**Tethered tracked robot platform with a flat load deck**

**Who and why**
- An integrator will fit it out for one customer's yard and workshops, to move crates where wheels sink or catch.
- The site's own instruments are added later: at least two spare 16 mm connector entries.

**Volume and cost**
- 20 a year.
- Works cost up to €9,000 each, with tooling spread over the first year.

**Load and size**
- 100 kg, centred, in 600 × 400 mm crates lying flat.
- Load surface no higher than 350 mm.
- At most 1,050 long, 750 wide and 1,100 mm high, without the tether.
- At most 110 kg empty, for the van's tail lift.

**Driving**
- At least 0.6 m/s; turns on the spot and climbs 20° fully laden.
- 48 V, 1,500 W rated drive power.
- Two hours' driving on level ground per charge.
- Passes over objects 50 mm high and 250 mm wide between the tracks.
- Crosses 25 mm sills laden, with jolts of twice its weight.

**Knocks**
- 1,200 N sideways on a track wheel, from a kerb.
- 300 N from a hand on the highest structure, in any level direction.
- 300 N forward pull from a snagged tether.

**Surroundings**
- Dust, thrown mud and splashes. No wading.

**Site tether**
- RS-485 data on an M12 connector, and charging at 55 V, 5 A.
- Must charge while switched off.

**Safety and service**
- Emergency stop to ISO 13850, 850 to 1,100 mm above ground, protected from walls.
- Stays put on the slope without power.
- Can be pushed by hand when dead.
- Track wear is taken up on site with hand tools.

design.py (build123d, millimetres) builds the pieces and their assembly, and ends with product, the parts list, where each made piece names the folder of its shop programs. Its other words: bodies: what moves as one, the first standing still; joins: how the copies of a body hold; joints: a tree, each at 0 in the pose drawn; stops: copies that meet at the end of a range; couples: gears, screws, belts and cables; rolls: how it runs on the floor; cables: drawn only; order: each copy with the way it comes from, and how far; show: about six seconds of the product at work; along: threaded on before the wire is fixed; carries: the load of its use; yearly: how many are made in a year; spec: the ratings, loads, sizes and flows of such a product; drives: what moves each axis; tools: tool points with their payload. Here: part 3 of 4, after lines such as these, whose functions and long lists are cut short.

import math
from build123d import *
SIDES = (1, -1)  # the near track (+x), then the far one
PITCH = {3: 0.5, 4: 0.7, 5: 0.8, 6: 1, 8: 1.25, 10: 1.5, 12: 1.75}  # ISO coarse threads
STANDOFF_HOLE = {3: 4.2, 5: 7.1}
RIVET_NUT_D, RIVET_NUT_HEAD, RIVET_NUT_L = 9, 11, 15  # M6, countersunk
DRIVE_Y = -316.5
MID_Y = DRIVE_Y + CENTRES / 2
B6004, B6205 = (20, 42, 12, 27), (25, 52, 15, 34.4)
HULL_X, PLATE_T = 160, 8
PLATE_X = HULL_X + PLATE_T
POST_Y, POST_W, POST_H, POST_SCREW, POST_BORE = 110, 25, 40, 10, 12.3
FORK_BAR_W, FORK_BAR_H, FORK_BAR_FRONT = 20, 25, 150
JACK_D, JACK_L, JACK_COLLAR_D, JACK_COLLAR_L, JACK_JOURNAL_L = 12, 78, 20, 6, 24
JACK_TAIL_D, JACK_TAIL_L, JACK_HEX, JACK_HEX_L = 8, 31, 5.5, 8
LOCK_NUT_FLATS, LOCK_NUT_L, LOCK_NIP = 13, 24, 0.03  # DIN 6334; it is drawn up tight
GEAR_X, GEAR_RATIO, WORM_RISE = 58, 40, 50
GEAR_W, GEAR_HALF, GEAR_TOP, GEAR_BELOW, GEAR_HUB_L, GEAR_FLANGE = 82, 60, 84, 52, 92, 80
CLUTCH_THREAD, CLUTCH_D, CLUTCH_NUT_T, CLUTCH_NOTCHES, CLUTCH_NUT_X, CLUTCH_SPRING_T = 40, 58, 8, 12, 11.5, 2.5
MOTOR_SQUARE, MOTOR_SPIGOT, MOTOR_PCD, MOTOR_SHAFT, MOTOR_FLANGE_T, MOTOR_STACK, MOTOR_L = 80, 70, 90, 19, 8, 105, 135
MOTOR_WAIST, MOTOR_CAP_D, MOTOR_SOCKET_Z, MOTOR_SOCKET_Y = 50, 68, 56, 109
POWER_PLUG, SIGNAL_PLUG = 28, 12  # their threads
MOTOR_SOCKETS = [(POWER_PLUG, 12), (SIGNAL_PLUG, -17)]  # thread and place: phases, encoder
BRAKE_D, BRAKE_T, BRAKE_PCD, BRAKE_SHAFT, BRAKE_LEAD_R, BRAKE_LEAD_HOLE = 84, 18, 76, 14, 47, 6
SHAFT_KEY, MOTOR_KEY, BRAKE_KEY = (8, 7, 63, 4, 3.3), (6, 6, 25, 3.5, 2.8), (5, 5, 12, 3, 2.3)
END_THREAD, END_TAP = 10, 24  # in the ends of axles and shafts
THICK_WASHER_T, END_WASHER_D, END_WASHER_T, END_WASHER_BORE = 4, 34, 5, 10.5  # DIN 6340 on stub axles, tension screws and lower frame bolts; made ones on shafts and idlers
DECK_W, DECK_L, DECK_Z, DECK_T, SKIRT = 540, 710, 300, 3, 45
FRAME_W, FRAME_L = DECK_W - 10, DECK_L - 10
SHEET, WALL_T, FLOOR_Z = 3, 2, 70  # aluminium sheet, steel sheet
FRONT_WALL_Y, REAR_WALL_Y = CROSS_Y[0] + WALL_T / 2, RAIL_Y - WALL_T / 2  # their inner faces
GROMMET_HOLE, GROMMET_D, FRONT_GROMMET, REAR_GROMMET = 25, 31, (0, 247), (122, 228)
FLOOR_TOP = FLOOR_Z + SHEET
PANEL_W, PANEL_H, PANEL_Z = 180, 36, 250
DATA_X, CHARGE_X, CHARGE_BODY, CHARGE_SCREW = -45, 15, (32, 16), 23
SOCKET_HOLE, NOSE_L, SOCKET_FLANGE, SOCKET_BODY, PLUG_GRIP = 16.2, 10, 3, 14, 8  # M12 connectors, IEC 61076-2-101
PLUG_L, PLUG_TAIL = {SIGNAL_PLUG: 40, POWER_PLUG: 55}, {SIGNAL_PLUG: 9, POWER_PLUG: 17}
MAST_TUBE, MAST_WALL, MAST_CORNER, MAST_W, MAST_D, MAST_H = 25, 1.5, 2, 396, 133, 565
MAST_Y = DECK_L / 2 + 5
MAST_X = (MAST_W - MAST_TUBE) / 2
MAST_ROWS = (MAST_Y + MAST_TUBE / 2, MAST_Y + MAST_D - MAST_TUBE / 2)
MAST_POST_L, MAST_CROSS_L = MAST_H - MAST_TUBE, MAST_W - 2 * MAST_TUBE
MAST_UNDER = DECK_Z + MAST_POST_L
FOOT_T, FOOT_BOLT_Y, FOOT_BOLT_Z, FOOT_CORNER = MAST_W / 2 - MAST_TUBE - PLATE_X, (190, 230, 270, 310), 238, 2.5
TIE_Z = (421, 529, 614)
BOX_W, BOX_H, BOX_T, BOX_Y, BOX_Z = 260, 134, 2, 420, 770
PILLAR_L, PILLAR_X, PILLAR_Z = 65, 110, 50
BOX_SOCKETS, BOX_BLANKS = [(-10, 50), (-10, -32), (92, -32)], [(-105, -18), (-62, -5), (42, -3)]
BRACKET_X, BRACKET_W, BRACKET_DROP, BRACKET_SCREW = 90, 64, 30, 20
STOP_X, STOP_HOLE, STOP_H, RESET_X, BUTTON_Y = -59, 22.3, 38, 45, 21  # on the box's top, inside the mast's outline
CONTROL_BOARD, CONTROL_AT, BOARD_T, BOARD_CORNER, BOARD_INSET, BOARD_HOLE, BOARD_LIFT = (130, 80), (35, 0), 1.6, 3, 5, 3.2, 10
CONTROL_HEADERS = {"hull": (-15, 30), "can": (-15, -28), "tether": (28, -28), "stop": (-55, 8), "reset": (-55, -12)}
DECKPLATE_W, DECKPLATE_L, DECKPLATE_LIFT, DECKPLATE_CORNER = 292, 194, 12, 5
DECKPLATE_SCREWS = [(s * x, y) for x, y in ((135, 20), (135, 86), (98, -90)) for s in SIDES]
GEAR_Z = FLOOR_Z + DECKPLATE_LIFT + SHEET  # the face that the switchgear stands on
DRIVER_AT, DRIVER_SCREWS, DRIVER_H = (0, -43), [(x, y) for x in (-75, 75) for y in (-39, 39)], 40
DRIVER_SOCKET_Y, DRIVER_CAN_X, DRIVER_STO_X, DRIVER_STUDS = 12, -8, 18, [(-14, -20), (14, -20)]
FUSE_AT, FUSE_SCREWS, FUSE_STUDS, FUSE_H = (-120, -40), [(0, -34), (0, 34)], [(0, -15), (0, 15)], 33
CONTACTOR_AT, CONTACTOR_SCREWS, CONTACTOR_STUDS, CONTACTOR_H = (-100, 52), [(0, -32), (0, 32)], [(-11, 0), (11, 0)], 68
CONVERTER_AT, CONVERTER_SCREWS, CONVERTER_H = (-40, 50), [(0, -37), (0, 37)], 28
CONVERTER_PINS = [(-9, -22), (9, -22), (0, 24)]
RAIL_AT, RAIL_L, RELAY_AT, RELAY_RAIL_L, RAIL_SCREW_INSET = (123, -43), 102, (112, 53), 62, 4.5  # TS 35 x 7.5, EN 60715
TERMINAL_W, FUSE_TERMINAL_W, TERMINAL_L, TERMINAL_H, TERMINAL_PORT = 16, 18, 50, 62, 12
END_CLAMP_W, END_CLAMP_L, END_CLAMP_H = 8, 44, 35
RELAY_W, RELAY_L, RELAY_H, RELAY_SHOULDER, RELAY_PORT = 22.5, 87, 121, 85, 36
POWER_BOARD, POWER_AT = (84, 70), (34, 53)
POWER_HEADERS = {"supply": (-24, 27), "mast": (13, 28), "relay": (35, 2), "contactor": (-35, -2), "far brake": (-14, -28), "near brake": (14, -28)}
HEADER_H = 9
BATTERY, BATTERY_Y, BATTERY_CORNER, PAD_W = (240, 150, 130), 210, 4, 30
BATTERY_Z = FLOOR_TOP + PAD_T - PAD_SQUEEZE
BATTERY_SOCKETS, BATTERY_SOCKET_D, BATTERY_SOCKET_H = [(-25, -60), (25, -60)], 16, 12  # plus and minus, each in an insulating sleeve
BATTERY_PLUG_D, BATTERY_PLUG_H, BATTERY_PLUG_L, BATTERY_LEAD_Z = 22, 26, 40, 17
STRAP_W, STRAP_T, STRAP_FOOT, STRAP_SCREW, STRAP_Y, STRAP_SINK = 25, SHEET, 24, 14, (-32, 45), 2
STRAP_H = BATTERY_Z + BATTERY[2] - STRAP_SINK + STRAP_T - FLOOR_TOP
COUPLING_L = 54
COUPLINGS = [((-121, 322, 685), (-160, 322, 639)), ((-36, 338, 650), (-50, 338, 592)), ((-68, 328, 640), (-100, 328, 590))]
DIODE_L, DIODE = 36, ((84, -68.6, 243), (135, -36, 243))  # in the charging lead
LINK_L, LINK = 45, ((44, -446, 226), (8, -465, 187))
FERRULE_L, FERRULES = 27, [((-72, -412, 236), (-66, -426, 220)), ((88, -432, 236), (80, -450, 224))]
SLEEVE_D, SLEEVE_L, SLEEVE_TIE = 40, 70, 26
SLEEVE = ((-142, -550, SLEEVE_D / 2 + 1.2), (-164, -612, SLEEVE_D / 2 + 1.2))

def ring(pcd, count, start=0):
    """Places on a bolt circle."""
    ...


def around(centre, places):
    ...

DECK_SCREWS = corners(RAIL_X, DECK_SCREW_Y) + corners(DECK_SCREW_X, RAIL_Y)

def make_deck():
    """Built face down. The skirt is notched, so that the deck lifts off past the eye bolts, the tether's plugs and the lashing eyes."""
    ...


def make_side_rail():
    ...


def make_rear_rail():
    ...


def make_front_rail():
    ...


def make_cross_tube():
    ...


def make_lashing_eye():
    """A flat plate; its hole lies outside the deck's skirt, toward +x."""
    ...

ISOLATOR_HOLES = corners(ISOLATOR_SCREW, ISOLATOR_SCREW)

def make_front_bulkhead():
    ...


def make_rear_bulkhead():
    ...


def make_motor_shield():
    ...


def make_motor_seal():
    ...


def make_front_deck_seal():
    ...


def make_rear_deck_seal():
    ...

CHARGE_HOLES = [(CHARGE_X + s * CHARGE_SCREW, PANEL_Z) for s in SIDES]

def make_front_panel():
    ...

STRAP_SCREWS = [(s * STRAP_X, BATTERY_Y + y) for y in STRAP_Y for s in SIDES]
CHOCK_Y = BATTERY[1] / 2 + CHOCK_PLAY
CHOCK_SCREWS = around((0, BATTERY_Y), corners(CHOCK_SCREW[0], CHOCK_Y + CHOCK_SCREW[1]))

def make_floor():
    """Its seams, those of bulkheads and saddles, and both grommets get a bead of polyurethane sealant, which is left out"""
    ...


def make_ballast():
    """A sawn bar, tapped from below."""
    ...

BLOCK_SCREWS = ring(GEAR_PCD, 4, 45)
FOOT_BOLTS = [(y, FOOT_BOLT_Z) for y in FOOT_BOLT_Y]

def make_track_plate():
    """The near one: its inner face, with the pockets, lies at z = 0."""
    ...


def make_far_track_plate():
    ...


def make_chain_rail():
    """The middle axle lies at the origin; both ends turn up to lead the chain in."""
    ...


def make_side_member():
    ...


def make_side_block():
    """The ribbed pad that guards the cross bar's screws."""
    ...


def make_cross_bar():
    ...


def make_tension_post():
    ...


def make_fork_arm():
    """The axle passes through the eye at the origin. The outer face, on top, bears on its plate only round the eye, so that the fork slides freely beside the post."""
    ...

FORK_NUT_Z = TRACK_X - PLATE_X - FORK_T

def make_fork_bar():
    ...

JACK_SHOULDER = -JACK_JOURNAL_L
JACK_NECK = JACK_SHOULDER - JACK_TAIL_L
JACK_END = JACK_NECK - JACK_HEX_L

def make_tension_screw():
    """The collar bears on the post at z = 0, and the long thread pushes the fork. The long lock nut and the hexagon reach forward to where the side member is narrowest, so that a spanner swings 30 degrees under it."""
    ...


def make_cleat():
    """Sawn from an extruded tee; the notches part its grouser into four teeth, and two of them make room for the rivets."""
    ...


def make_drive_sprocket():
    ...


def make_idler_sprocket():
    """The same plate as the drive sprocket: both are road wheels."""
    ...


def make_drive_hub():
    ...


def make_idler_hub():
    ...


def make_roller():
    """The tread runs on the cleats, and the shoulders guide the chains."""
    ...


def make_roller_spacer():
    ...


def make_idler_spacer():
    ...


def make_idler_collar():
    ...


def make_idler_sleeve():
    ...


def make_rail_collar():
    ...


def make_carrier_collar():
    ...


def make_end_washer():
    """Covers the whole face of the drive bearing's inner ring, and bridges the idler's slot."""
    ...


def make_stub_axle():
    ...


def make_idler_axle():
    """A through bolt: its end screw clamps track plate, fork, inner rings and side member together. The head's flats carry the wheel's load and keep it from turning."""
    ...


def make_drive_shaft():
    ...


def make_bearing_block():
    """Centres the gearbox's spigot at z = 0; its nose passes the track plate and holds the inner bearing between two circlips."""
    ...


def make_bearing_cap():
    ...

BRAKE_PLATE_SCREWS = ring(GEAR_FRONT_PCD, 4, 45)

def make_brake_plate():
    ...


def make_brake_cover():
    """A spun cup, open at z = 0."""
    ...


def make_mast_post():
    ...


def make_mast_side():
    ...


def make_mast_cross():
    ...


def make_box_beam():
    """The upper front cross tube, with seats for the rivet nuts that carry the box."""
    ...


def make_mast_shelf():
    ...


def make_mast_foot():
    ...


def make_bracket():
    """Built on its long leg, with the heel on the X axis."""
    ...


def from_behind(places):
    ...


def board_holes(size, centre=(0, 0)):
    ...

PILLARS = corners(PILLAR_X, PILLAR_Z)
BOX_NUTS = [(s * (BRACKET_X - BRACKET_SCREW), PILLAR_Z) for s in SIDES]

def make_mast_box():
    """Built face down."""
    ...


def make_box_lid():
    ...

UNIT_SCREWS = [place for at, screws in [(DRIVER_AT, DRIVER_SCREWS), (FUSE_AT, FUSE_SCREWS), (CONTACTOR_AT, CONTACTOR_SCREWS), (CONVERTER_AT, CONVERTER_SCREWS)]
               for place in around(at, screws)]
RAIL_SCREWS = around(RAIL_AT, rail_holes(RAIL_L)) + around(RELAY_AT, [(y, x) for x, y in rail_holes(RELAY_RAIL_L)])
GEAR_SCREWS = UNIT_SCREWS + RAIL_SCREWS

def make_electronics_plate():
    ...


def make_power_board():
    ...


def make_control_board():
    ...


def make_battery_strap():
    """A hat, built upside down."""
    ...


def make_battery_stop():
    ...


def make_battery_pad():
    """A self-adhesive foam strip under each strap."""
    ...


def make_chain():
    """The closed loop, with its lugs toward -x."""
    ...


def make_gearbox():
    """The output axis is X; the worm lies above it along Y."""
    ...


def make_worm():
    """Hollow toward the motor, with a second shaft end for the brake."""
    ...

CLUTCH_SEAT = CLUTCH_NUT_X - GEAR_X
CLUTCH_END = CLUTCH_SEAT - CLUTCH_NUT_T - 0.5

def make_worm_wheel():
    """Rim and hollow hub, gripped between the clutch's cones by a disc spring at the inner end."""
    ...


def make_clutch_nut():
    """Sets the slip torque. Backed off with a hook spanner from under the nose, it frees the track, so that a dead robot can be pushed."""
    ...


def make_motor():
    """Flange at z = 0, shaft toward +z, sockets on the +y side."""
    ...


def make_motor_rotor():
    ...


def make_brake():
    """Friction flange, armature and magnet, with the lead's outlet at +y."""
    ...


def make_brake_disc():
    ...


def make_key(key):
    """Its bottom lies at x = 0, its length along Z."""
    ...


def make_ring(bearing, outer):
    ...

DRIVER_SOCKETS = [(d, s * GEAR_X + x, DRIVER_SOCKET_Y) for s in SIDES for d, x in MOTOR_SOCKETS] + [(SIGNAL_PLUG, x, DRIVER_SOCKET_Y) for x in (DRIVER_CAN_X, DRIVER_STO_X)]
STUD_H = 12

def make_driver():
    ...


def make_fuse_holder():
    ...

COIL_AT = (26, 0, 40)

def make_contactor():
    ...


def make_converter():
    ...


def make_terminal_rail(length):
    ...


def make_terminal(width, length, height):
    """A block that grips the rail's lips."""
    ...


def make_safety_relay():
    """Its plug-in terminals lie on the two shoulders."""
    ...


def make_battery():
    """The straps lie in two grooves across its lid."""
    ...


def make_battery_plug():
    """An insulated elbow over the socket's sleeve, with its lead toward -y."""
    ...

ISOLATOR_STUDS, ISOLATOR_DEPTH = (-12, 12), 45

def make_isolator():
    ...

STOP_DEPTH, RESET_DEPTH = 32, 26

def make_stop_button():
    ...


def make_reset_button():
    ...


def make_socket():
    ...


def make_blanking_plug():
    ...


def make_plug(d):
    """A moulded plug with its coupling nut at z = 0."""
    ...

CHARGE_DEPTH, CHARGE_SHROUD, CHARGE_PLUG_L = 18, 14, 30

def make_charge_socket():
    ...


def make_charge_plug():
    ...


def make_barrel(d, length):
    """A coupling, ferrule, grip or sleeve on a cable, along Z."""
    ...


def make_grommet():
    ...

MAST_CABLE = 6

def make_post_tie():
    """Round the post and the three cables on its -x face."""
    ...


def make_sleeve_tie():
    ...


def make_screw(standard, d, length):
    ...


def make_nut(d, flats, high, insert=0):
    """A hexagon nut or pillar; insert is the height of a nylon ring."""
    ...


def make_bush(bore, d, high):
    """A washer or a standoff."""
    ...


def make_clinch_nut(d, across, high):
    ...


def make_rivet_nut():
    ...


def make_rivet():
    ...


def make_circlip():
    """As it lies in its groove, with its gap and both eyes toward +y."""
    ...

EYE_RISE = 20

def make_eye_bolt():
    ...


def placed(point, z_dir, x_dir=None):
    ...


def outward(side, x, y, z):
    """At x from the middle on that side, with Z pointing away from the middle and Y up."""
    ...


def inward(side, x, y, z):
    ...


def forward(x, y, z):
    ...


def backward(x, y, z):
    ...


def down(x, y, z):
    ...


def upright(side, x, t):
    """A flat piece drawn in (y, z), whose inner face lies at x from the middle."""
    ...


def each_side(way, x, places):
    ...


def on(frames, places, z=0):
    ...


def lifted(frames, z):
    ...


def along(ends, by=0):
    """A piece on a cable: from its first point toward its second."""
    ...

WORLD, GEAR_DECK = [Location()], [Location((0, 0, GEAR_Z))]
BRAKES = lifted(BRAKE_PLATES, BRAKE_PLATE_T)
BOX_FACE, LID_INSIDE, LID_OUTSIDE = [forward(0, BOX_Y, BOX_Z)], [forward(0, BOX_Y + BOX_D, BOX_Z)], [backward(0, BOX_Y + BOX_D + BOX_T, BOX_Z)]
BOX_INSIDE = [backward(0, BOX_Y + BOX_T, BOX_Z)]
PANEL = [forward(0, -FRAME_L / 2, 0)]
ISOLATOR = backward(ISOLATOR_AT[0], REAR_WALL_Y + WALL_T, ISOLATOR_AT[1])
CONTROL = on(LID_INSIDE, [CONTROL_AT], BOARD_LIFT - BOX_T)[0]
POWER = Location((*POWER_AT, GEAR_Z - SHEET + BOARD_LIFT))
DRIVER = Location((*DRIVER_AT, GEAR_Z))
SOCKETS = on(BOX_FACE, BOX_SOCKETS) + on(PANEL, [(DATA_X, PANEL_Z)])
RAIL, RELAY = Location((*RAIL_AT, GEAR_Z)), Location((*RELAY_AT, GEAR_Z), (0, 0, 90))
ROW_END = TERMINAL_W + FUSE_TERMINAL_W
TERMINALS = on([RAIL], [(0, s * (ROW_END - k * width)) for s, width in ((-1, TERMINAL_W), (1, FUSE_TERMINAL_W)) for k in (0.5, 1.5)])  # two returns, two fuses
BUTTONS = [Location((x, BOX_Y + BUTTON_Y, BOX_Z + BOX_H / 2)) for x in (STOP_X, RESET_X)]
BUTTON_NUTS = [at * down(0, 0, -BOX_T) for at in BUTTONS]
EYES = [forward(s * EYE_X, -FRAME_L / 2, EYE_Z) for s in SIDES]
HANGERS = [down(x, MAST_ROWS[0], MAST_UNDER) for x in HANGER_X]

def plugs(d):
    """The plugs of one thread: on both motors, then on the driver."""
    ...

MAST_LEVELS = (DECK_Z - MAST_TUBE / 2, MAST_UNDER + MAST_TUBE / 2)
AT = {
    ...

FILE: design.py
    "Rivet nut": on(WORLD, DECK_SCREWS, DECK_Z - DECK_T) + EYES + HANGERS,
    "Deck screw": on(WORLD, DECK_SCREWS, DECK_Z),
    "Eye bolt": EYES,
    "Mast post": [placed((s * MAST_X, y, DECK_Z + MAST_POST_L / 2), (0, 1, 0), (0, 0, 1)) for s in SIDES for y in MAST_ROWS],
    "Mast side": [Location((s * MAST_X, MAST_Y + MAST_D / 2, z), (0, 0, 90)) for z in MAST_LEVELS for s in SIDES],
    "Mast cross": [down(0, MAST_ROWS[0], MAST_LEVELS[0]), down(0, MAST_ROWS[1], MAST_LEVELS[0]), down(0, MAST_ROWS[1], MAST_LEVELS[1])],
    "Box beam": [down(0, MAST_ROWS[0], MAST_LEVELS[1])],
    "Mast shelf": [Location((0, MAST_Y + MAST_D / 2, DECK_Z - MAST_CORNER - 2 * WALL_T))],
    "Mast foot": [upright(s, PLATE_X, FOOT_T) for s in SIDES],
    "Foot screw": each_side(outward, PLATE_X + FOOT_T, FOOT_BOLTS),
    "Foot nut": each_side(inward, HULL_X, FOOT_BOLTS),
    "Bracket": [Location((s * BRACKET_X, BOX_Y, MAST_UNDER), (180, 0, 0)) for s in SIDES],
    "Hanger screw": lifted(HANGERS, SHEET),
    "Mast box": [backward(0, BOX_Y, BOX_Z)],
    "Box nut": on(BOX_INSIDE, BOX_NUTS),
    "Box pillar": on(BOX_INSIDE, PILLARS),
    "Box screw": on(BOX_FACE, BOX_NUTS + [p for p in PILLARS if p[1] > 0], SHEET) + on(BOX_FACE, [p for p in PILLARS if p[1] < 0]),
    "Box lid": lifted(LID_INSIDE, -BOX_T),
    "Lid screw": on(LID_OUTSIDE, PILLARS),
    "Control board": [CONTROL],
    "Power board": [POWER],
    "Board standoff": on([CONTROL], board_holes(CONTROL_BOARD), -BOARD_LIFT) + on([POWER], board_holes(POWER_BOARD), -BOARD_LIFT),
    "Board screw": on([CONTROL], board_holes(CONTROL_BOARD), BOARD_T) + on([POWER], board_holes(POWER_BOARD), BOARD_T),
    "Stop button": BUTTONS[:1],
    "Stop button nut": BUTTON_NUTS[:1],
    "Reset button": BUTTONS[1:],
    "Socket": SOCKETS,
    "Blanking plug": on(BOX_FACE, BOX_BLANKS),
    "Panel nut": on(BOX_INSIDE, from_behind(BOX_SOCKETS + BOX_BLANKS)) + BUTTON_NUTS[1:] + [backward(DATA_X, WALL_T - FRAME_L / 2, PANEL_Z)],
    "Signal plug": plugs(SIGNAL_PLUG) + lifted(SOCKETS, SOCKET_FLANGE + NOSE_L - PLUG_GRIP),
    "Power plug": plugs(POWER_PLUG),
    "Charge socket": on(PANEL, [(CHARGE_X, PANEL_Z)]),
    "Charge plug": on(PANEL, [(CHARGE_X, PANEL_Z)], 3),
    "Panel screw": on(PANEL, CHARGE_HOLES, 3),
    "Isolator screw": on([ISOLATOR], ISOLATOR_HOLES, 5),
    "Panel lock nut": [at * down(0, 0, -WALL_T) for at in on(PANEL, CHARGE_HOLES) + on([ISOLATOR], ISOLATOR_HOLES)],
    "Isolator": [ISOLATOR],
    "Grommet": [forward(FRONT_GROMMET[0], FRONT_WALL_Y, FRONT_GROMMET[1]), backward(REAR_GROMMET[0], REAR_WALL_Y, REAR_GROMMET[1])],
    "Electronics plate": lifted(GEAR_DECK, -SHEET),
    "Plate screw": on(GEAR_DECK, DECKPLATE_SCREWS),
    "Plate nut": [down(x, y, GEAR_Z - SHEET) for x, y in GEAR_SCREWS],
    "Unit screw": on(GEAR_DECK, UNIT_SCREWS, 4) + on(GEAR_DECK, RAIL_SCREWS, 1),
    "Driver": [DRIVER],
    "Fuse holder": on(GEAR_DECK, [FUSE_AT]),
    "Contactor": on(GEAR_DECK, [CONTACTOR_AT]),
    "Converter": on(GEAR_DECK, [CONVERTER_AT]),
    "Terminal rail": [RAIL],
    "Relay rail": [RELAY],
    "Safety relay": [RELAY],
    "Terminal block": TERMINALS[:2],
    "Fuse terminal": TERMINALS[2:],
    "End clamp": [at * Location((0, s * (end + END_CLAMP_W / 2))) for at, end in ((RAIL, ROW_END), (RELAY, RELAY_W / 2)) for s in SIDES],
    "Battery pad": [Location((0, BATTERY_Y + y, FLOOR_TOP)) for y in STRAP_Y],
    "Battery": [Location((0, BATTERY_Y, BATTERY_Z))],
    "Battery strap": [down(0, BATTERY_Y + y, FLOOR_TOP + STRAP_H) for y in STRAP_Y],
    "Battery stop": [Location((0, BATTERY_Y + s * CHOCK_Y, FLOOR_TOP), (0, 0, 90 - 90 * s)) for s in SIDES],
    "Battery plug": on([Location((0, BATTERY_Y, BATTERY_Z))], BATTERY_SOCKETS, BATTERY[2]),
    "Strap screw": on(WORLD, STRAP_SCREWS + CHOCK_SCREWS, FLOOR_TOP + SHEET),
    "Post tie": [Location((MAST_X, MAST_ROWS[0], z)) for z in TIE_Z],
    "Coupling": [along(ends) for ends in COUPLINGS],
    "Charge diode": [along(DIODE)],
    "Ferrule": [along(ends) for ends in FERRULES],
    "Tether grip": [along(LINK)],
    "Tether plug": [along(SLEEVE)],
    "Tether tie": [along(SLEEVE, SLEEVE_TIE)],
}


def copies(name, piece):
    return [at * piece for at in AT[name]]


if __name__ == "__main__":
    ring_6004, race_6004 = make_ring(B6004, False), make_ring(B6004, True)
    end_screw, thick_washer = make_screw("ISO7380", END_THREAD, 20), make_bush(10.5, 28, THICK_WASHER_T)
    assembly = Compound(children=[
        *copies("Deck", make_deck()),  # Deck
        *copies("Side rail", make_side_rail()),  # Side rail
        *copies("Front rail", make_front_rail()),  # Front rail
        *copies("Rear rail", make_rear_rail()),  # Rear rail
        *copies("Cross tube", make_cross_tube()),  # Cross tube
        *copies("Front bulkhead", make_front_bulkhead()),  # Front bulkhead
        *copies("Rear bulkhead", make_rear_bulkhead()),  # Rear bulkhead
        *copies("Front panel", make_front_panel()),  # Front panel
        *copies("Lashing eye", make_lashing_eye()),  # Lashing eye
        *copies("Floor", make_floor()),  # Floor
        *copies("Ballast", make_ballast()),  # Ballast
        *copies("Ballast screw", make_screw("ISO7380", 6, 16)),  # Ballast screw
        *copies("Track plate", make_track_plate()),  # Track plate
        *copies("Far track plate", make_far_track_plate()),  # Far track plate
        *copies("Front deck seal", make_front_deck_seal()),  # Front deck seal
        *copies("Rear deck seal", make_rear_deck_seal()),  # Rear deck seal
        *copies("Motor seal", make_motor_seal()),  # Motor seal
        *copies("Motor shield", make_motor_shield()),  # Motor shield
        *copies("Shield screw", make_screw("ISO7380", 4, 10)),  # Shield screw
        *copies("Shield nut", make_clinch_nut(4, 7.9, 2)),  # Shield nut
        *copies("Side member", make_side_member()),  # Side member
        *copies("Side block", make_side_block()),  # Side block
        *copies("Cross bar", make_cross_bar()),  # Cross bar
        *copies("Tension post", make_tension_post()),  # Tension post
        *copies("Fork arm", make_fork_arm()),  # Fork arm
        *copies("Fork bar", make_fork_bar()),  # Fork bar
        *copies("Tension screw", make_tension_screw()),  # Tension screw
        *copies("Tension washer", make_bush(8.4, 23, THICK_WASHER_T)),  # Tension washer
        *copies("Tension nut", make_nut(JACK_TAIL_D, LOCK_NUT_FLATS, LOCK_NUT_L)),  # Tension nut
        *copies("Chain", make_chain()),  # Chain
        *copies("Cleat", make_cleat()),  # Cleat
        *copies("Rivet", make_rivet()),  # Rivet
        *copies("Chain rail", make_chain_rail()),  # Chain rail
        *copies("Rail collar", make_rail_collar()),  # Rail collar
        *copies("Carrier collar", make_carrier_collar()),  # Carrier collar
        *copies("Drive sprocket", make_drive_sprocket()),  # Drive sprocket
        *copies("Idler sprocket", make_idler_sprocket()),  # Idler sprocket
        *copies("Sprocket screw", make_screw("ISO7380", 6, 20)),  # Sprocket screw
        *copies("Drive hub", make_drive_hub()),  # Drive hub
        *copies("Idler hub", make_idler_hub()),  # Idler hub
        *copies("Idler axle", make_idler_axle()),  # Idler axle
        *copies("Idler spacer", make_idler_spacer()),  # Idler spacer
        *copies("Idler collar", make_idler_collar()),  # Idler collar
        *copies("Idler sleeve", make_idler_sleeve()),  # Idler sleeve
        *copies("Idler bearing inner", ring_6004),  # Idler bearing inner
        *copies("Idler bearing outer", race_6004),  # Idler bearing outer
        *copies("Idler screw", end_screw),  # Idler screw
        *copies("Stub axle", make_stub_axle()),  # Stub axle
        *copies("Axle washer", thick_washer),  # Axle washer
        *copies("Axle screw", end_screw),  # Axle screw
        *copies("Roller", make_roller()),  # Roller
        *copies("Roller spacer", make_roller_spacer()),  # Roller spacer
        *copies("Roller bearing inner", ring_6004),  # Roller bearing inner
        *copies("Roller bearing outer", race_6004),  # Roller bearing outer
        *copies("Roller washer", thick_washer),  # Roller washer
        *copies("Roller screw", end_screw),  # Roller screw
        *copies("Gearbox", make_gearbox()),  # Gearbox
        *copies("Worm", make_worm()),  # Worm
        *copies("Worm wheel", make_worm_wheel()),  # Worm wheel
        *copies("Clutch nut", make_clutch_nut()),  # Clutch nut
        *copies("Motor", make_motor()),  # Motor
        *copies("Motor rotor", make_motor_rotor()),  # Motor rotor
        *copies("Motor key", make_key(MOTOR_KEY)),  # Motor key
        *copies("Motor screw", make_screw("ISO4762", 6, 20)),  # Motor screw
        *copies("Brake plate", make_brake_plate()),  # Brake plate
        *copies("Brake plate screw", make_screw("ISO10642", 5, 16)),  # Brake plate screw
        *copies("Brake", make_brake()),  # Brake
        *copies("Brake disc", make_brake_disc()),  # Brake disc
        *copies("Brake key", make_key(BRAKE_KEY)),  # Brake key
        *copies("Brake screw", make_screw("ISO7380", 4, 25)),  # Brake screw
        *copies("Brake cover", make_brake_cover()),  # Brake cover
        *copies("Cover screw", make_screw("ISO7380", 4, 8)),  # Cover screw
        *copies("Bearing block", make_bearing_block()),  # Bearing block
        *copies("Circlip", make_circlip()),  # Circlip
        *copies("Block screw", make_screw("ISO4762", 8, 80)),  # Block screw
        *copies("Drive shaft", make_drive_shaft()),  # Drive shaft
        *copies("Shaft key", make_key(SHAFT_KEY)),  # Shaft key
        *copies("Drive bearing inner", make_ring(B6205, False)),  # Drive bearing inner
        *copies("Drive bearing outer", make_ring(B6205, True)),  # Drive bearing outer
        *copies("End washer", make_end_washer()),  # End washer
        *copies("Shaft screw", end_screw),  # Shaft screw
        *copies("Bearing cap", make_bearing_cap()),  # Bearing cap
        *copies("Cap screw", make_screw("ISO10642", 5, 16)),  # Cap screw
        *copies("Frame bolt", make_screw("ISO4017", 10, 30)),  # Frame bolt
        *copies("Frame washer", make_bush(10.5, 20, 2)),  # Frame washer
        *copies("Flange washer", thick_washer),  # Flange washer
        *copies("Frame nut", make_nut(10, 16, 8.4, 3)),  # Frame nut
        *copies("Post screw", make_screw("ISO7380", 8, 25)),  # Post screw
        *copies("Side block screw", make_screw("ISO7380", 8, 30)),  # Side block screw
        *copies("Floor nut", make_clinch_nut(6, 11, 4)),  # Floor nut
        *copies("Floor screw", make_screw("ISO7380", 6, 16)),  # Floor screw
        *copies("Floor standoff", make_bush(5, STANDOFF_HOLE[5], DECKPLATE_LIFT)),  # Floor standoff
        *copies("Rivet nut", make_rivet_nut()),  # Rivet nut
        *copies("Deck screw", make_screw("ISO7380", 6, 20)),  # Deck screw
        *copies("Eye bolt", make_eye_bolt()),  # Eye bolt
        *copies("Mast post", make_mast_post()),  # Mast post
        *copies("Mast side", make_mast_side()),  # Mast side
        *copies("Mast cross", make_mast_cross()),  # Mast cross
        *copies("Box beam", make_box_beam()),  # Box beam
        *copies("Mast shelf", make_mast_shelf()),  # Mast shelf
        *copies("Mast foot", make_mast_foot()),  # Mast foot
        *copies("Foot screw", make_screw("ISO7380", 8, 25)),  # Foot screw
        *copies("Foot nut", make_nut(8, 13, 6.8, 2.4)),  # Foot nut
        *copies("Bracket", make_bracket()),  # Bracket
        *copies("Hanger screw", make_screw("ISO7380", 6, 20)),  # Hanger screw
        *copies("Mast box", make_mast_box()),  # Mast box
        *copies("Box nut", make_clinch_nut(4, 7.9, 2)),  # Box nut
        *copies("Box pillar", make_nut(4, 7, PILLAR_L)),  # Box pillar
        *copies("Box screw", make_screw("ISO7380", 4, 12)),  # Box screw
        *copies("Box lid", make_box_lid()),  # Box lid
        *copies("Lid screw", make_screw("ISO7380", 4, 10)),  # Lid screw

        *copies("Control board", make_control_board()),  # Control board
        *copies("Power board", make_power_board()),  # Power board
        *copies("Board standoff", make_bush(3, STANDOFF_HOLE[3], BOARD_LIFT)),  # Board standoff
        *copies("Board screw", make_screw("ISO7380", 3, 8)),  # Board screw
        *copies("Stop button", make_stop_button()),  # Stop button
        *copies("Stop button nut", make_nut(22, 27, 4)),  # Stop button nut
        *copies("Reset button", make_reset_button()),  # Reset button
        *copies("Socket", make_socket()),  # Socket
        *copies("Blanking plug", make_blanking_plug()),  # Blanking plug
        *copies("Panel nut", make_nut(16, 19, 3)),  # Panel nut
        *copies("Signal plug", make_plug(SIGNAL_PLUG)),  # Signal plug
        *copies("Power plug", make_plug(POWER_PLUG)),  # Power plug
        *copies("Charge socket", make_charge_socket()),  # Charge socket
        *copies("Charge plug", make_charge_plug()),  # Charge plug
        *copies("Panel screw", make_screw("ISO7380", 4, 12)),  # Panel screw
        *copies("Isolator screw", make_screw("ISO7380", 4, 16)),  # Isolator screw
        *copies("Panel lock nut", make_nut(4, 7, 3.2, 1.8)),  # Panel lock nut
        *copies("Isolator", make_isolator()),  # Isolator
        *copies("Grommet", make_grommet()),  # Grommet
        *copies("Electronics plate", make_electronics_plate()),  # Electronics plate
        *copies("Plate screw", make_screw("ISO7380", 5, 12)),  # Plate screw
        *copies("Plate nut", make_clinch_nut(4, 7.9, 2)),  # Plate nut
        *copies("Unit screw", make_screw("ISO7380", 4, 10)),  # Unit screw
        *copies("Driver", make_driver()),  # Driver
        *copies("Fuse holder", make_fuse_holder()),  # Fuse holder
        *copies("Contactor", make_contactor()),  # Contactor
        *copies("Converter", make_converter()),  # Converter
        *copies("Terminal rail", make_terminal_rail(RAIL_L)),  # Terminal rail
        *copies("Relay rail", make_terminal_rail(RELAY_RAIL_L)),  # Relay rail
        *copies("Safety relay", make_safety_relay()),  # Safety relay
        *copies("Terminal block", make_terminal(TERMINAL_W, TERMINAL_L, TERMINAL_H)),  # Terminal block
        *copies("Fuse terminal", make_terminal(FUSE_TERMINAL_W, TERMINAL_L, TERMINAL_H)),  # Fuse terminal
        *copies("End clamp", make_terminal(END_CLAMP_W, END_CLAMP_L, END_CLAMP_H)),  # End clamp
        *copies("Battery pad", make_battery_pad()),  # Battery pad
        *copies("Battery", make_battery()),  # Battery
        *copies("Battery strap", make_battery_strap()),  # Battery strap
        *copies("Battery stop", make_battery_stop()),  # Battery stop
        *copies("Battery plug", make_battery_plug()),  # Battery plug
        *copies("Strap screw", make_screw("ISO7380", 6, 12)),  # Strap screw
        *copies("Post tie", make_post_tie()),  # Post tie
        *copies("Coupling", make_barrel(18, COUPLING_L)),  # Coupling
        *copies("Charge diode", make_barrel(12, DIODE_L)),  # Charge diode
        *copies("Ferrule", make_barrel(12, FERRULE_L)),  # Ferrule
        *copies("Tether grip", make_barrel(30, LINK_L)),  # Tether grip
        *copies("Tether plug", make_barrel(SLEEVE_D, SLEEVE_L)),  # Tether plug
        *copies("Tether tie", make_sleeve_tie()),  # Tether tie
    ])


# ---------------------------------------------------------------- wiring

def spot(frame, x=0, y=0, z=0):
    return (frame * Location((x, y, z))).position


def cable(d, finish, *corners_, bend=4):
    """A cable along straight runs, with each corner rounded to so many diameters, as far as its runs allow."""
    points = [Vector(p) for p in corners_]
    runs = [b - a for a, b in zip(points, points[1:])]
    ways = [run.normalized() for run in runs]
    turns = [0, *(math.tan(math.radians(a.get_angle(b)) / 2) for a, b in zip(ways, ways[1:])), 0]
    room = [run.length / max(a + b, 1e-6) for run, a, b in zip(runs, turns, turns[1:])]
    stations = [(points[0], ways[0])]
    for k in range(1, len(runs)):
        reach = turns[k] * min(bend * d, room[k - 1], room[k])
        stations += [(points[k] - ways[k - 1] * reach, ways[k - 1]), (points[k] + ways[k] * reach, ways[k])]
    stations.append((points[-1], ways[-1]))
    kept = [here for here, after in zip(stations, stations[1:]) if (after[0] - here[0]).length > 1] + stations[-1:]
    return {"d": d, "finish": finish, "through": [["chassis", [round(v, 2) for v in p], [round(v, 4) for v in way]] for p, way in kept]}


def arch(d, finish, start, end, z, *between):
    """A lead that rises from one terminal to the height z, and drops onto another."""
    return cable(d, finish, start, (start.X, start.Y, z), *[(x, y, z) for x, y in between], (end.X, end.Y, z), end)


def tips(name, places, z):
    return [spot(AT[name][0], x, y, z) for x, y in places]


def header(frame, place, rise=0):
    return spot(frame, *place, BOARD_T + HEADER_H + rise)


RED, BLACK, ORANGE, GREEN, YELLOW, GREY = "red rubber", "black rubber", "orange rubber", "#9bd648 plastic", "#dcd25a plastic", "grey rubber"
WIRE_ROPE, TAN = "#d8d4cc plastic", "#8a7058 plastic"
HEAVY, PHASE = 9, 12  # diameters of the 16 mm2 leads and of the 6 mm2 motor cables
PLUS, MINUS = [spot(at, 0, -BATTERY_PLUG_L, BATTERY_LEAD_Z) for at in AT["Battery plug"]]
FUSE_IN, FUSE_OUT = tips("Fuse holder", FUSE_STUDS, FUSE_H)
SWITCH_OUT, SWITCH_IN = tips("Isolator", [(x, 0) for x in ISOLATOR_STUDS], -ISOLATOR_DEPTH)
CONTACTOR_OUT, CONTACTOR_IN = tips("Contactor", CONTACTOR_STUDS, CONTACTOR_H)
DRIVER_PLUS, DRIVER_MINUS = tips("Driver", DRIVER_STUDS, DRIVER_H + STUD_H)
CONVERTER_PLUS, CONVERTER_MINUS, CONVERTER_OUT = tips("Converter", CONVERTER_PINS, CONVERTER_H)
(RETURN_IN, RETURN_OUT), (RETURN_AUX, RETURN_CHARGE), (AUX_IN, AUX_OUT), (CHARGE_OUT, CHARGE_IN) = [
    [spot(at, k * TERMINAL_PORT, 0, TERMINAL_H) for k in (-1, 1)] for at in TERMINALS]
RELAY_OUT, RELAY_IN = tips("Safety relay", [(k * RELAY_PORT, 0) for k in (-1, 1)], RELAY_SHOULDER)
COIL = spot(AT["Contactor"][0], *COIL_AT)
SIGNAL = [spot(at, z=PLUG_L[SIGNAL_PLUG]) for at in AT["Signal plug"]]  # motors, their driver ends, CAN, torque off, three on the box, tether
PHASES = [spot(at, z=PLUG_L[POWER_PLUG]) for at in AT["Power plug"]]
ON_POWER = {name: header(POWER, place) for name, place in POWER_HEADERS.items()}
HIGH, LOW = SWITCH_IN.Z, GEAR_Z + TERMINAL_H + 4 * HEAVY  # the two levels at which heavy leads cross the hull
POST_FACE = MAST_X - MAST_TUBE / 2 - MAST_CABLE / 2


def down_the_mast(k):
    """Cable k of the bundle: across to the near post, down it under the ties, and through the rear wall."""
    y, (dx, dz) = MAST_ROWS[0] + (k - 1) * (MAST_CABLE + 0.2), ring(8, 3, 90)[k]
    x, z, fan = REAR_GROMMET[0] + dx, REAR_GROMMET[1] + dz, 6.5 * k
    return [(57, 330 + fan, 625), (98, 340 + fan, 657), (POST_FACE, y, 675), (POST_FACE, y, TIE_Z[0] - 20), (x + 20, y + 32, 330), (x, y + 32, z), (x, 290, z)]


def green_lead(k, *between):
    start, coupling = SIGNAL[6 + k], AT["Coupling"][k]
    return cable(MAST_CABLE, GREEN, start, start + (0, -30, 0), *between, spot(coupling, z=-22), spot(coupling, z=COUPLING_L / 2), bend=12)


def black_lead(k, loop, *onward):
    coupling = AT["Coupling"][k]
    return cable(MAST_CABLE, BLACK, spot(coupling, z=COUPLING_L / 2), spot(coupling, z=COUPLING_L + loop[0]), *loop[1:], *down_the_mast(k), *onward, bend=5)


def service_loop(start, depth, name, *loop):
    """From a socket or button in the box to its header on the lid: 200 or more, laid flat at this depth, so that the lid comes 150 away."""
    end, y = header(CONTROL, CONTROL_HEADERS[name]), BOX_Y + depth
    return [start, *(Vector(x, y, BOX_Z + z) for x, z in loop), Vector(end.X, y, end.Z), end]


def pigtail(k, depth, name, *loop):
    return cable(4, GREY, *service_loop(spot(SOCKETS[k], z=-SOCKET_BODY), depth, name, BOX_SOCKETS[k], *loop))


def button_leads(at, length, name, *loop):
    """Two leads side by side; the stop button's have two cores each."""
    way = service_loop(spot(at, z=-length), BUTTON_Y, name, *loop)
    return [cable(2.5, finish, *(point + (s * 1.5, s * 1.5, s * 1.5 * (k > 0)) for k, point in enumerate(way))) for s, finish in zip(SIDES, (RED, BLACK))]


def through_front_wall(k, inside):
    """Way k of the five in the front grommet, rearward: charging minus, data, charging plus, far brake, near brake."""
    x, z = around(FRONT_GROMMET, ring(12.4, 5, 18))[k]
    return [(x, FRONT_WALL_Y - 30, z), (x, FRONT_WALL_Y + inside, z)]


def brake_lead(k, end):
    start, lane = spot(BRAKES[k], 0, BRAKE_LEAD_R, BRAKE_T - 8), 18 * SIDES[k]
    return cable(4, GREY, start, (start.X, DRIVE_Y - 20, start.Z), *through_front_wall(4 - k, 14), (lane, -165, start.Z), (lane, -8, start.Z),
                 (end.X, end.Y, start.Z), end)


def charge_lead(finish, side, *onward):
    start = spot(AT["Charge socket"][0], 5 * side, 0, -CHARGE_DEPTH)
    return cable(4, finish, start, start + (0, 30, 0), *through_front_wall(1 - side, 44), (20 * side, -135, 243), *onward)


def rope_eye(k):
    """The bridle's eye, from its ferrule through the eye bolt and back."""
    eye, ferrule = spot(EYES[1 - k], z=EYE_RISE), AT["Ferrule"][k]
    end, lead = spot(ferrule), spot(ferrule, z=-14)
    return cable(5, WIRE_ROPE, end + (-2.5, 0, 0), lead + (-10, 0, 0), eye + (-42, -4, 0), eye + (42, -4, 0), lead + (10, 0, 0), end + (2.5, 0, 0))


GRIP, TETHER = AT["Tether grip"][0], AT["Tether plug"][0]
DATA_BACK, CHARGE_FRONT = spot(SOCKETS[3], z=-SOCKET_BODY), spot(AT["Charge plug"][0], z=CHARGE_PLUG_L)

# 48 V, 38 A rated and 90 A peak, in 16 mm2: battery > 100 A fuse > isolator > contactor > driver, and back over the 125 A terminal blocks.
# The contactor's live stud also feeds, still in 16 mm2, the converter's fuse terminal; every thin lead begins behind a 6.3 A fuse terminal.
# 48 V, 3 A: fuse terminal > converter, and back to the terminal blocks.
# 55 V, 5 A: tether > charging socket > ideal diode > its own fuse terminal, and on in 16 mm2 over the main fuse into the battery; back over the terminal blocks.
# That lead joins on the battery's side of the isolator, so the isolator parts the robot from both battery and charger.
# 24 V, 5 A: converter > power board, which feeds the safety relay, the contactor's coil (0.2 A), both brakes (0.8 A each) and, over a 1 A fuse, the mast box (0.1 A).
# Each motor (19 A rated, 46 A peak: 6 mm2, 50 A plugs) and its encoder with Hall sensors has a cable to its channel of the driver.
# The mast box has three leads: to the power board (24 V, both stop loops, reset, three switch lines, read-back), to the driver (CAN) and to the tether (RS-485).
# Both buses have a TVS array at their header on the control board.
# Each break contact of the stop button has its own loop to the safety relay, which finds shorts between them. One output of that relay takes the 24 V
# from contactor and brakes, the other opens the driver's torque-off input. It stays off until the reset button, in series with the contactor's
# mirror contact, is pressed and let go. The controller only reads its state.
# The grey, green, orange and tether cables and the mast's black ones have several cores, and end at one point of their header, whose plug is left out
CABLES = [
    cable(HEAVY, RED, PLUS, PLUS + (0, -50, 0), (FUSE_IN.X, FUSE_IN.Y, PLUS.Z), FUSE_IN),
    cable(HEAVY, RED, FUSE_OUT, (FUSE_OUT.X, FUSE_OUT.Y, HIGH), (FUSE_OUT.X, 150, HIGH), (SWITCH_IN.X, 235, HIGH), SWITCH_IN),
    cable(HEAVY, RED, SWITCH_OUT, (SWITCH_OUT.X, 130, HIGH), (CONTACTOR_IN.X, CONTACTOR_IN.Y, HIGH), CONTACTOR_IN),
    arch(HEAVY, RED, CONTACTOR_OUT, DRIVER_PLUS, LOW, (-104, DRIVER_PLUS.Y)),
    arch(HEAVY, BLACK, DRIVER_MINUS, RETURN_IN, LOW),
    cable(HEAVY, BLACK, RETURN_OUT, (RETURN_OUT.X, RETURN_OUT.Y, MINUS.Z), MINUS + (0, -50, 0), MINUS),
    cable(HEAVY, RED, CONTACTOR_IN + (0, -4, -4), (CONTACTOR_IN.X, 4, CONTACTOR_IN.Z - 4), (10, 4, CONTACTOR_IN.Z - 4), (66, 4, LOW), (AUX_IN.X, AUX_IN.Y, LOW), AUX_IN),
    cable(HEAVY, RED, FUSE_OUT + (4, 0, -2), (-90, -3, FUSE_OUT.Z - 2), (20, -3, FUSE_OUT.Z - 2), (66, -8, LOW), (CHARGE_OUT.X, CHARGE_OUT.Y, LOW), CHARGE_OUT),
    arch(3, RED, AUX_OUT, CONVERTER_PLUS, 198, (96, -6)),
    arch(3, BLACK, RETURN_AUX, CONVERTER_MINUS, 193, (88, -8)),
    arch(4, GREY, CONVERTER_OUT, ON_POWER["supply"], 135),
    cable(4, GREY, ON_POWER["contactor"], (ON_POWER["contactor"].X, ON_POWER["contactor"].Y, COIL.Z), (-30, COIL.Y, COIL.Z), COIL),
    arch(6, GREY, ON_POWER["relay"], RELAY_IN, 192, (76, RELAY_IN.Y + 6)),
    arch(5, GREY, RELAY_OUT, SIGNAL[5], 204),
    brake_lead(0, ON_POWER["near brake"]),
    brake_lead(1, ON_POWER["far brake"]),
    *[cable(d, finish, a, (a.X, b.Y, a.Z), b) for d, finish, ends in ((PHASE, ORANGE, PHASES), (6, GREEN, SIGNAL)) for a, b in zip(ends[:2], ends[2:4])],
    green_lead(0, (-62, 330, 780)),
    green_lead(1),
    green_lead(2, (45, 338, 718), (-30, 330, 686)),
    black_lead(0, (38, (-136, 322, 578), (-72, 322, 566), (-12, 324, 574)), (REAR_GROMMET[0], 130, REAR_GROMMET[1] + 4),
               (ON_POWER["mast"].X, ON_POWER["mast"].Y, REAR_GROMMET[1] + 4), ON_POWER["mast"]),
    black_lead(1, (32, (-8, 333, 576)), (100, 110, 226), (60, 50, 240), (SIGNAL[4].X, SIGNAL[4].Y, 240), SIGNAL[4]),
    black_lead(2, (40, (-60, 340, 560), (-6, 342, 578)), (146, 200, 226), (146, -80, 254), *through_front_wall(1, 64)[::-1],
               (DATA_X, -295, PANEL_Z + 6), DATA_BACK + (0, 20, 0), DATA_BACK),
    charge_lead(RED, -1, spot(AT["Charge diode"][0], z=DIODE_L / 2)),
    cable(4, RED, spot(AT["Charge diode"][0], z=DIODE_L / 2), (CHARGE_IN.X, CHARGE_IN.Y, 243), CHARGE_IN),
    charge_lead(BLACK, 1, (RETURN_CHARGE.X, RETURN_CHARGE.Y, 243), RETURN_CHARGE),
    pigtail(0, 35, "hull", (106, 36), (102, 6)),
    pigtail(1, 30, "can", (-92, -24), (-92, -54), (-6, -54)),
    pigtail(2, 28, "tether", (118, -20), (112, 14), (20, 14), (20, -14)),
    *button_leads(BUTTONS[0], STOP_DEPTH, "stop", (STOP_X, 22), (-118, 22), (-118, -14), (-70, -14), (-70, 8)),
    *button_leads(BUTTONS[1], RESET_DEPTH, "reset", (RESET_X, 26), (100, 26), (100, -12)),
    # the tether: charging lead and data lead, relieved by a wire-rope bridle on the two eye bolts
    # each lead hangs in a bight, and is still slack when the bridle is taut, whichever way the tether pulls
    cable(8, BLACK, CHARGE_FRONT, CHARGE_FRONT + (0, -30, 0), (10, -430, 195), (75, -410, 185), (90, -420, 220), spot(GRIP, z=-28), spot(GRIP, z=LINK_L / 2)),
    cable(9, TAN, spot(GRIP, z=LINK_L / 2), spot(GRIP, z=LINK_L + 30), spot(TETHER, z=-12) + (0, 0, 16), spot(TETHER, z=20) + (0, 0, 2), bend=8),
    cable(7, YELLOW, SIGNAL[9], SIGNAL[9] + (0, -38, 0), (-75, -440, 120), (-175, -495, 30), (35, -535, 210), (-35, -495, 95),
          spot(TETHER, z=-25), spot(TETHER, z=10)),
    rope_eye(0),
    rope_eye(1),
    cable(5, WIRE_ROPE, spot(AT["Ferrule"][0], z=FERRULE_L / 2), spot(AT["Ferrule"][0], z=FERRULE_L + 12), (-92, -478, 152), (-30, -470, 175), spot(GRIP, z=LINK_L - 15)),
    cable(5, WIRE_ROPE, spot(AT["Ferrule"][1], z=FERRULE_L / 2), spot(AT["Ferrule"][1], z=FERRULE_L + 16), spot(GRIP, z=20)),
]


# ---------------------------------------------------------------- the product

def names(name, share=0, of=1):
    """The copies of a piece, or one of several equal shares of them."""
    count = len(AT[name]) // of
    return [f"{name}-{share * count + k + 1}" for k in range(count)]


def some(name, *numbers):
    return [f"{name}-{k}" for k in numbers]


def shares(kinds, share, of=2):
    return [copy for name in kinds for copy in names(name, share, of)]


def place_of(copy):
    name, _, number = copy.rpartition("-")
    return AT[name][int(number) - 1]


def put(these, way=None, travel=40):
    """Steps that bring these copies in from that way, or each along its own Z."""
    steps = {}
    for copy in these:
        steps.setdefault(tuple(round(v, 5) + 0 for v in way or place_of(copy).z_axis.direction), []).append(copy)
    return [{"put": alike, "from": list(direction), "travel": travel} for direction, alike in steps.items()]


def in_turn(these, way=None, travel=40):
    return [step for copy in these for step in put([copy], way, travel)]


def from_inside(these):
    """Steps for what is put on a track plate from between the tracks: down through the open frame, or up from below the floor."""
    steps = []
    for copy in these:
        x, y, z = place_of(copy).position
        aside = [[0, MID_Y - y, 0]] if z > FLOOR_Z and y != MID_Y else []
        steps.append({"put": [copy], "path": [[math.copysign(35, -x), 0, 0], *aside, [0, 0, 250 if z > FLOOR_Z else -40]]})
    return steps


def group(name, first, *steps):
    return {"group": name, "steps": [{"put": first}, *(step for more in steps for step in more)]}


def made(material, finish, **more):
    return {"material": material, "finish": finish, **more}


def bought(name, finish=None, material=None, grams=None, **more):
    return {"bought": name, **{key: value for key, value in dict(finish=finish, material=material, grams=grams, **more).items() if value}}


def thread(d, start, end, male=False, pitch=None):
    return {"male": male, "d": d, "pitch": pitch or PITCH[d], "from": list(start), "to": list(end)}


def axial(d, start, end, male=False, pitch=None):
    return thread(d, (0, 0, start), (0, 0, end), male, pitch)


STEEL, STRONG_STEEL, WEAR_STEEL, SHEET_ALU, BAR_ALU = "mild steel S235", "structural steel S355", "wear steel 450 HB", "aluminium 5052-H32", "aluminium 6061-T6"
GLOSS, MAST_PAINT, FRAME_PAINT, OLIVE, DARK = "#303034 paint", "#48443a paint", "#1c1b18 paint", "#4b4829 paint", "#353020 paint"
UP, DOWN, FRONT, REAR = (0, 0, 1), (0, 0, -1), (0, -1, 0), (0, 1, 0)
GEARBOX = "worm gearbox size 50, 40:1, 80 servo flange, second worm shaft end, releasable slip clutch set to 160 N m"
MOTOR = "brushless servo motor 48 V 750 W 3000 rpm 2.4 N m, Hall sensors and 1000-line encoder"
BRAKE = "spring-applied brake 24 V 19 W 5 N m"

MADE = {
    "Deck": made(SHEET_ALU, GLOSS),
    **{name: made(STEEL, FRAME_PAINT) for name in ("Side rail", "Front rail", "Rear rail", "Cross tube", "Front panel", "Lashing eye", "Ballast")},
    **{name: made(STRONG_STEEL, FRAME_PAINT) for name in ("Front bulkhead", "Rear bulkhead")},
    **{name: made(STEEL, MAST_PAINT) for name in ("Mast post", "Mast cross", "Box beam", "Mast shelf")},
    **{name: made(STRONG_STEEL, MAST_PAINT) for name in ("Mast side", "Mast foot")},
    **{name: made(SHEET_ALU, "aluminium") for name in ("Floor", "Electronics plate", "Bracket", "Battery strap", "Battery stop", "Motor shield")},
    **{name: made(SHEET_ALU, "#141416 paint") for name in ("Mast box", "Box lid")},
    **{name: made(BAR_ALU, FRAME_PAINT) for name in ("Track plate", "Far track plate", "Cross bar", "Tension post", "Drive hub", "Idler hub")},
    **{name: made(BAR_ALU, DARK) for name in ("Side member", "Side block")},
    **{name: made(BAR_ALU, "aluminium") for name in ("Roller spacer", "Idler spacer", "Brake plate")},
    **{name: made(BAR_ALU, "black anodised aluminium") for name in ("Rail collar", "Carrier collar")},
    **{name: made("steel C45", "zinc steel") for name in ("Idler axle", "Idler collar", "Idler sleeve", "Drive shaft")},
    "Stub axle": made("aluminium 7075-T6", "black anodised aluminium"),
    "Bearing cap": made(BAR_ALU, "#54472a paint"),
    "Bearing block": made(BAR_ALU, "#85836f paint"),
    "Brake cover": made("aluminium 3003-H14", OLIVE),
    "Fork arm": made(STEEL, "zinc steel"),
    "Fork bar": made(STEEL, "zinc steel", threads=[thread(JACK_D, (-FORK_BAR_W / 2, 0, FORK_NUT_Z), (FORK_BAR_W / 2, 0, FORK_NUT_Z))]),
    "Tension screw": made("steel C45", "zinc steel", threads=[axial(JACK_D, JACK_COLLAR_L, JACK_L, True), axial(JACK_TAIL_D, JACK_SHOULDER, JACK_NECK, True)]),
    "Cleat": made(BAR_ALU, "aluminium"),
    **{name: made(WEAR_STEEL, "blackened steel") for name in ("Drive sprocket", "Idler sprocket", "Chain rail", "End washer")},
    "Roller": made("acetal (POM)", "black plastic"),
    **{name: made("foam", "black rubber") for name in ("Battery pad", "Front deck seal", "Rear deck seal")},
    "Motor seal": made("rubber EPDM", "black rubber"),
    "Control board": made("FR4", "green plastic"),
    "Power board": made("FR4", "green plastic"),
}

BOUGHT = {
    "Chain": bought("roller chain 10B-1, 114 links with one connecting link, hardened wide A2 lug on every third link", "blackened steel", "steel", 2010),
    "Rivet": bought("RIVET 5x5.6"),
    "Gearbox": bought(GEARBOX, "#3c4038 paint", "aluminium", 2000, threads=[
        *(thread(8, (s * GEAR_W / 2, y, z), (s * (GEAR_W / 2 - 14), y, z)) for s in SIDES for y, z in BLOCK_SCREWS),
        *(thread(6, (x, GEAR_FLANGE, WORM_RISE + z), (x, GEAR_FLANGE - 12, WORM_RISE + z)) for x, z in ring(MOTOR_PCD, 4, 45)),
        *(thread(5, (x, -GEAR_HALF, WORM_RISE + z), (x, 12 - GEAR_HALF, WORM_RISE + z)) for x, z in BRAKE_PLATE_SCREWS)]),
    "Worm": bought(GEARBOX, "steel", "steel", 450),
    "Worm wheel": bought(GEARBOX, "bronze", "bronze", 1120, threads=[axial(CLUTCH_THREAD, CLUTCH_END, CLUTCH_SEAT, True, 1.5)]),
    "Clutch nut": bought(GEARBOX, "blackened steel", "steel", threads=[axial(CLUTCH_THREAD, 0, CLUTCH_NUT_T, pitch=1.5)]),
    "Motor": bought(MOTOR, "black paint", "aluminium", 1900, threads=[
        thread(d, (x, MOTOR_SOCKET_Z, -MOTOR_SOCKET_Y), (x, MOTOR_SOCKET_Z, -MOTOR_SOCKET_Y - NOSE_L), True, 1) for d, x in MOTOR_SOCKETS]),
    "Motor rotor": bought(MOTOR, "steel", "steel", 1000),
    "Brake": bought(BRAKE, "zinc steel", "steel", 560),
    "Brake disc": bought(BRAKE, "blackened steel", "steel", 90),
    **{name: bought(f"parallel key DIN 6885 A {key[0]}x{key[1]}x{key[2]}", "steel", "steel")
       for name, key in (("Shaft key", SHAFT_KEY), ("Motor key", MOTOR_KEY), ("Brake key", BRAKE_KEY))},
    **{f"{wheel} bearing {half}": bought(size, grams=grams) for wheel, size, masses in (("Roller", "BEARING 6004", (23, 46)), ("Idler", "BEARING 6004", (23, 46)),
                                                                                         ("Drive", "BEARING 6205", (43, 85))) for half, grams in zip(("inner", "outer"), masses)},
    **{name: bought(f"hardened thick washer DIN 6340 M{d}", "blackened steel", "steel")
       for name, d in (("Axle washer", 10), ("Roller washer", 10), ("Flange washer", 10), ("Tension washer", 8))},
    "Circlip": bought("internal retaining ring DIN 472 52x2, a spring clip", "blackened steel", "spring steel", flexible=True),
    "Tension nut": bought("long hexagon nut DIN 6334 M8", "zinc steel", "steel", threads=[axial(JACK_TAIL_D, 0, LOCK_NUT_L)]),
    "Deck screw": bought("ISO7380 M6x20", "stainless steel"),
    **{name: bought(size) for name, size in {
        "Shaft screw": "ISO7380 M10x20", "Shield screw": "ISO7380 M4x10", "Shield nut": "CLINCH M4", "Motor screw": "ISO4762 M6x20",
        "Brake plate screw": "ISO10642 M5x16", "Brake screw": "ISO7380 M4x25", "Block screw": "ISO4762 M8x80", "Frame bolt": "ISO4017 M10x30",
        "Frame washer": "ISO7089 M10", "Frame nut": "ISO7040 M10", "Floor nut": "CLINCH M6", "Floor screw": "ISO7380 M6x16",
        "Ballast screw": "ISO7380 M6x16", "Floor standoff": "STANDOFF M5x12", "Foot screw": "ISO7380 M8x25", "Foot nut": "ISO7040 M8",
        "Hanger screw": "ISO7380 M6x20", "Box nut": "CLINCH M4", "Box screw": "ISO7380 M4x12", "Lid screw": "ISO7380 M4x10",
        "Board standoff": "STANDOFF M3x10", "Board screw": "ISO7380 M3x8", "Panel screw": "ISO7380 M4x12", "Plate screw": "ISO7380 M5x12",
        "Plate nut": "CLINCH M4", "Unit screw": "ISO7380 M4x10", "Strap screw": "ISO7380 M6x12", "Isolator screw": "ISO7380 M4x16",
        "Panel lock nut": "ISO10511 M4"}.items()},
    **{name: bought(size, "blackened steel") for name, size in {
        "Sprocket screw": "ISO7380 M6x20", "Cap screw": "ISO10642 M5x16", "Cover screw": "ISO7380 M4x8", "Post screw": "ISO7380 M8x25",
        "Side block screw": "ISO7380 M8x30", "Idler screw": "ISO7380 M10x20", "Axle screw": "ISO7380 M10x20", "Roller screw": "ISO7380 M10x20"}.items()},
    "Rivet nut": bought("countersunk rivet nut M6", "zinc steel", "steel", threads=[axial(6, 0, -RIVET_NUT_L)]),
    "Eye bolt": bought("eye bolt M6", "zinc steel", "steel", threads=[axial(6, 0, -13, True)]),
    "Box pillar": bought("hexagon spacer M4 x 65, tapped at both ends", "nickel", "brass", threads=[axial(4, 0, 14), axial(4, PILLAR_L, PILLAR_L - 14)]),
    "Battery": bought("lithium battery 48 V 20 Ah, 50 A, 100 A for 30 s, one port for load and charge, with protection board and thermistor", "#24406e plastic", "ABS", 7000),
    "Battery plug": bought("touch-proof keyed elbow plug 120 A", "orange plastic", "PA6", 30),
    "Driver": bought("dual servo driver 48 V, 2 x 25 A, 50 A peak, CAN, safe torque off", "aluminium", "aluminium", 750,
                     threads=[thread(d, (x, y, DRIVER_H), (x, y, DRIVER_H + NOSE_L), True, 1) for d, x, y in DRIVER_SOCKETS]),
    "Fuse holder": bought("MIDI fuse holder with 100 A 58 V fuse", "black plastic", "PA6", 70),
    "Contactor": bought("DC contactor 100 A, 24 V coil, with mirror contact and precharge resistor", "#d8d8d0 plastic", "PA6", 220),
    "Converter": bought("DC converter 48 V to 24 V 5 A", "aluminium", "aluminium", 180),
    "Isolator": bought("battery isolator switch 48 V 200 A", "red plastic", "PA6", 170),
    **{name: bought(f"terminal rail TS 35 x 7.5, {length} long", "zinc steel", "steel") for name, length in (("Terminal rail", RAIL_L), ("Relay rail", RELAY_RAIL_L))},
    "Terminal block": bought("terminal block 35 mm2 125 A, bridged", "blue plastic", "PA6", 65),
    "Fuse terminal": bought("fuse terminal block 25 mm2, with 6.3 A 60 V fuse 10 x 38", "grey plastic", "PA6", 55),
    "Safety relay": bought("safety relay 24 V, two channels with cross-fault detection, monitored reset, two force-guided outputs 6 A", "yellow plastic", "PA6", 180),
    "End clamp": bought("end clamp for TS 35 rail", "black plastic", "PA6", 10),
    "Stop button": bought("emergency stop button 22 mm, latching, two separate break contacts, 24 V 2 A", "red plastic", "PA6", 45, threads=[axial(22, 0, -12, True, 1.5)]),
    "Stop button nut": bought("lock nut M22x1.5", "black plastic", "PA6", threads=[axial(22, 0, 4, pitch=1.5)]),
    "Reset button": bought("push button 16 mm, one make contact, 24 V 1 A", "blue plastic", "PA6", 12, threads=[axial(16, 0, -12, True, 1.5)]),
    "Socket": bought("M12 panel socket, 12 poles, 1.5 A", "nickel", "brass", 22,
                     threads=[axial(16, 0, -SOCKET_BODY, True, 1.5), axial(12, SOCKET_FLANGE, SOCKET_FLANGE + NOSE_L, True, 1)]),
    "Blanking plug": bought("blanking plug M16x1.5", "#4a4a58 plastic", "PA6", threads=[axial(16, 0, -8, True, 1.5)]),
    "Panel nut": bought("lock nut M16x1.5", "nickel", "brass", threads=[axial(16, 0, 3, pitch=1.5)]),
    "Signal plug": bought("M12 keyed plug, moulded on its cable", "black plastic", "TPU", 18, threads=[axial(12, 0, PLUG_GRIP, pitch=1)]),
    "Power plug": bought("M28 keyed power plug, 4 poles, 50 A", "nickel", "zinc", 90, threads=[axial(POWER_PLUG, 0, PLUG_GRIP, pitch=1)]),
    "Charge socket": bought("two-pole keyed charging socket 60 V 15 A", "#c8c8c4 plastic", "PC", 25),
    "Charge plug": bought("two-pole keyed charging plug 60 V 15 A", "#c8c8c4 plastic", "PC", 22),
    "Grommet": bought("grommet 19 in 25", "black rubber", "rubber"),
    "Coupling": bought("M12 in-line coupling", "black plastic", "TPU", 30),
    "Charge diode": bought("in-line ideal diode 60 V 15 A, potted", "black plastic", "PA6", 15),
    "Ferrule": bought("wire rope ferrule EN 13411-3 size 6, pressed", "aluminium", "aluminium", 4),
    "Tether grip": bought("tether strain-relief grip", "#d8343c plastic", "TPU", 40),
    "Tether plug": bought("tether plug, charging and data", "#26262a plastic", "TPU", 110),
    "Post tie": bought("cable tie 7 wide", "white plastic", "PA6", flexible=True),
    "Tether tie": bought("cable tie 8 wide", "white plastic", "PA6", flexible=True),
}

HANDS, PLATES = ("near", "far"), ("Track plate-1", "Far track plate-1")
ROLLER_NAMES = [f"{hand} {which} roller" for hand in HANDS for which in ("front", "middle", "rear", "carrier")]
NUT_TURNS = 360 * (-POST_W - THICK_WASHER_T - JACK_END) / PITCH[JACK_TAIL_D]  # off the screw
BODIES = {"chassis": []}
JOINTS, COUPLES, STOPS, DRIVES, ORDER = [], [], [], [], []


def hinge(name, at, axis, base="chassis", **more):
    return {"name": name, "type": "hinge", "on": base, "moves": name, "at": list(at), "axis": list(axis), **more}


def sprocket_set(k):
    """The two sprockets of hub k with their screws."""
    return names(("Drive sprocket", "Idler sprocket")[k // 2], k % 2, 2) + names("Sprocket screw", k, 4)
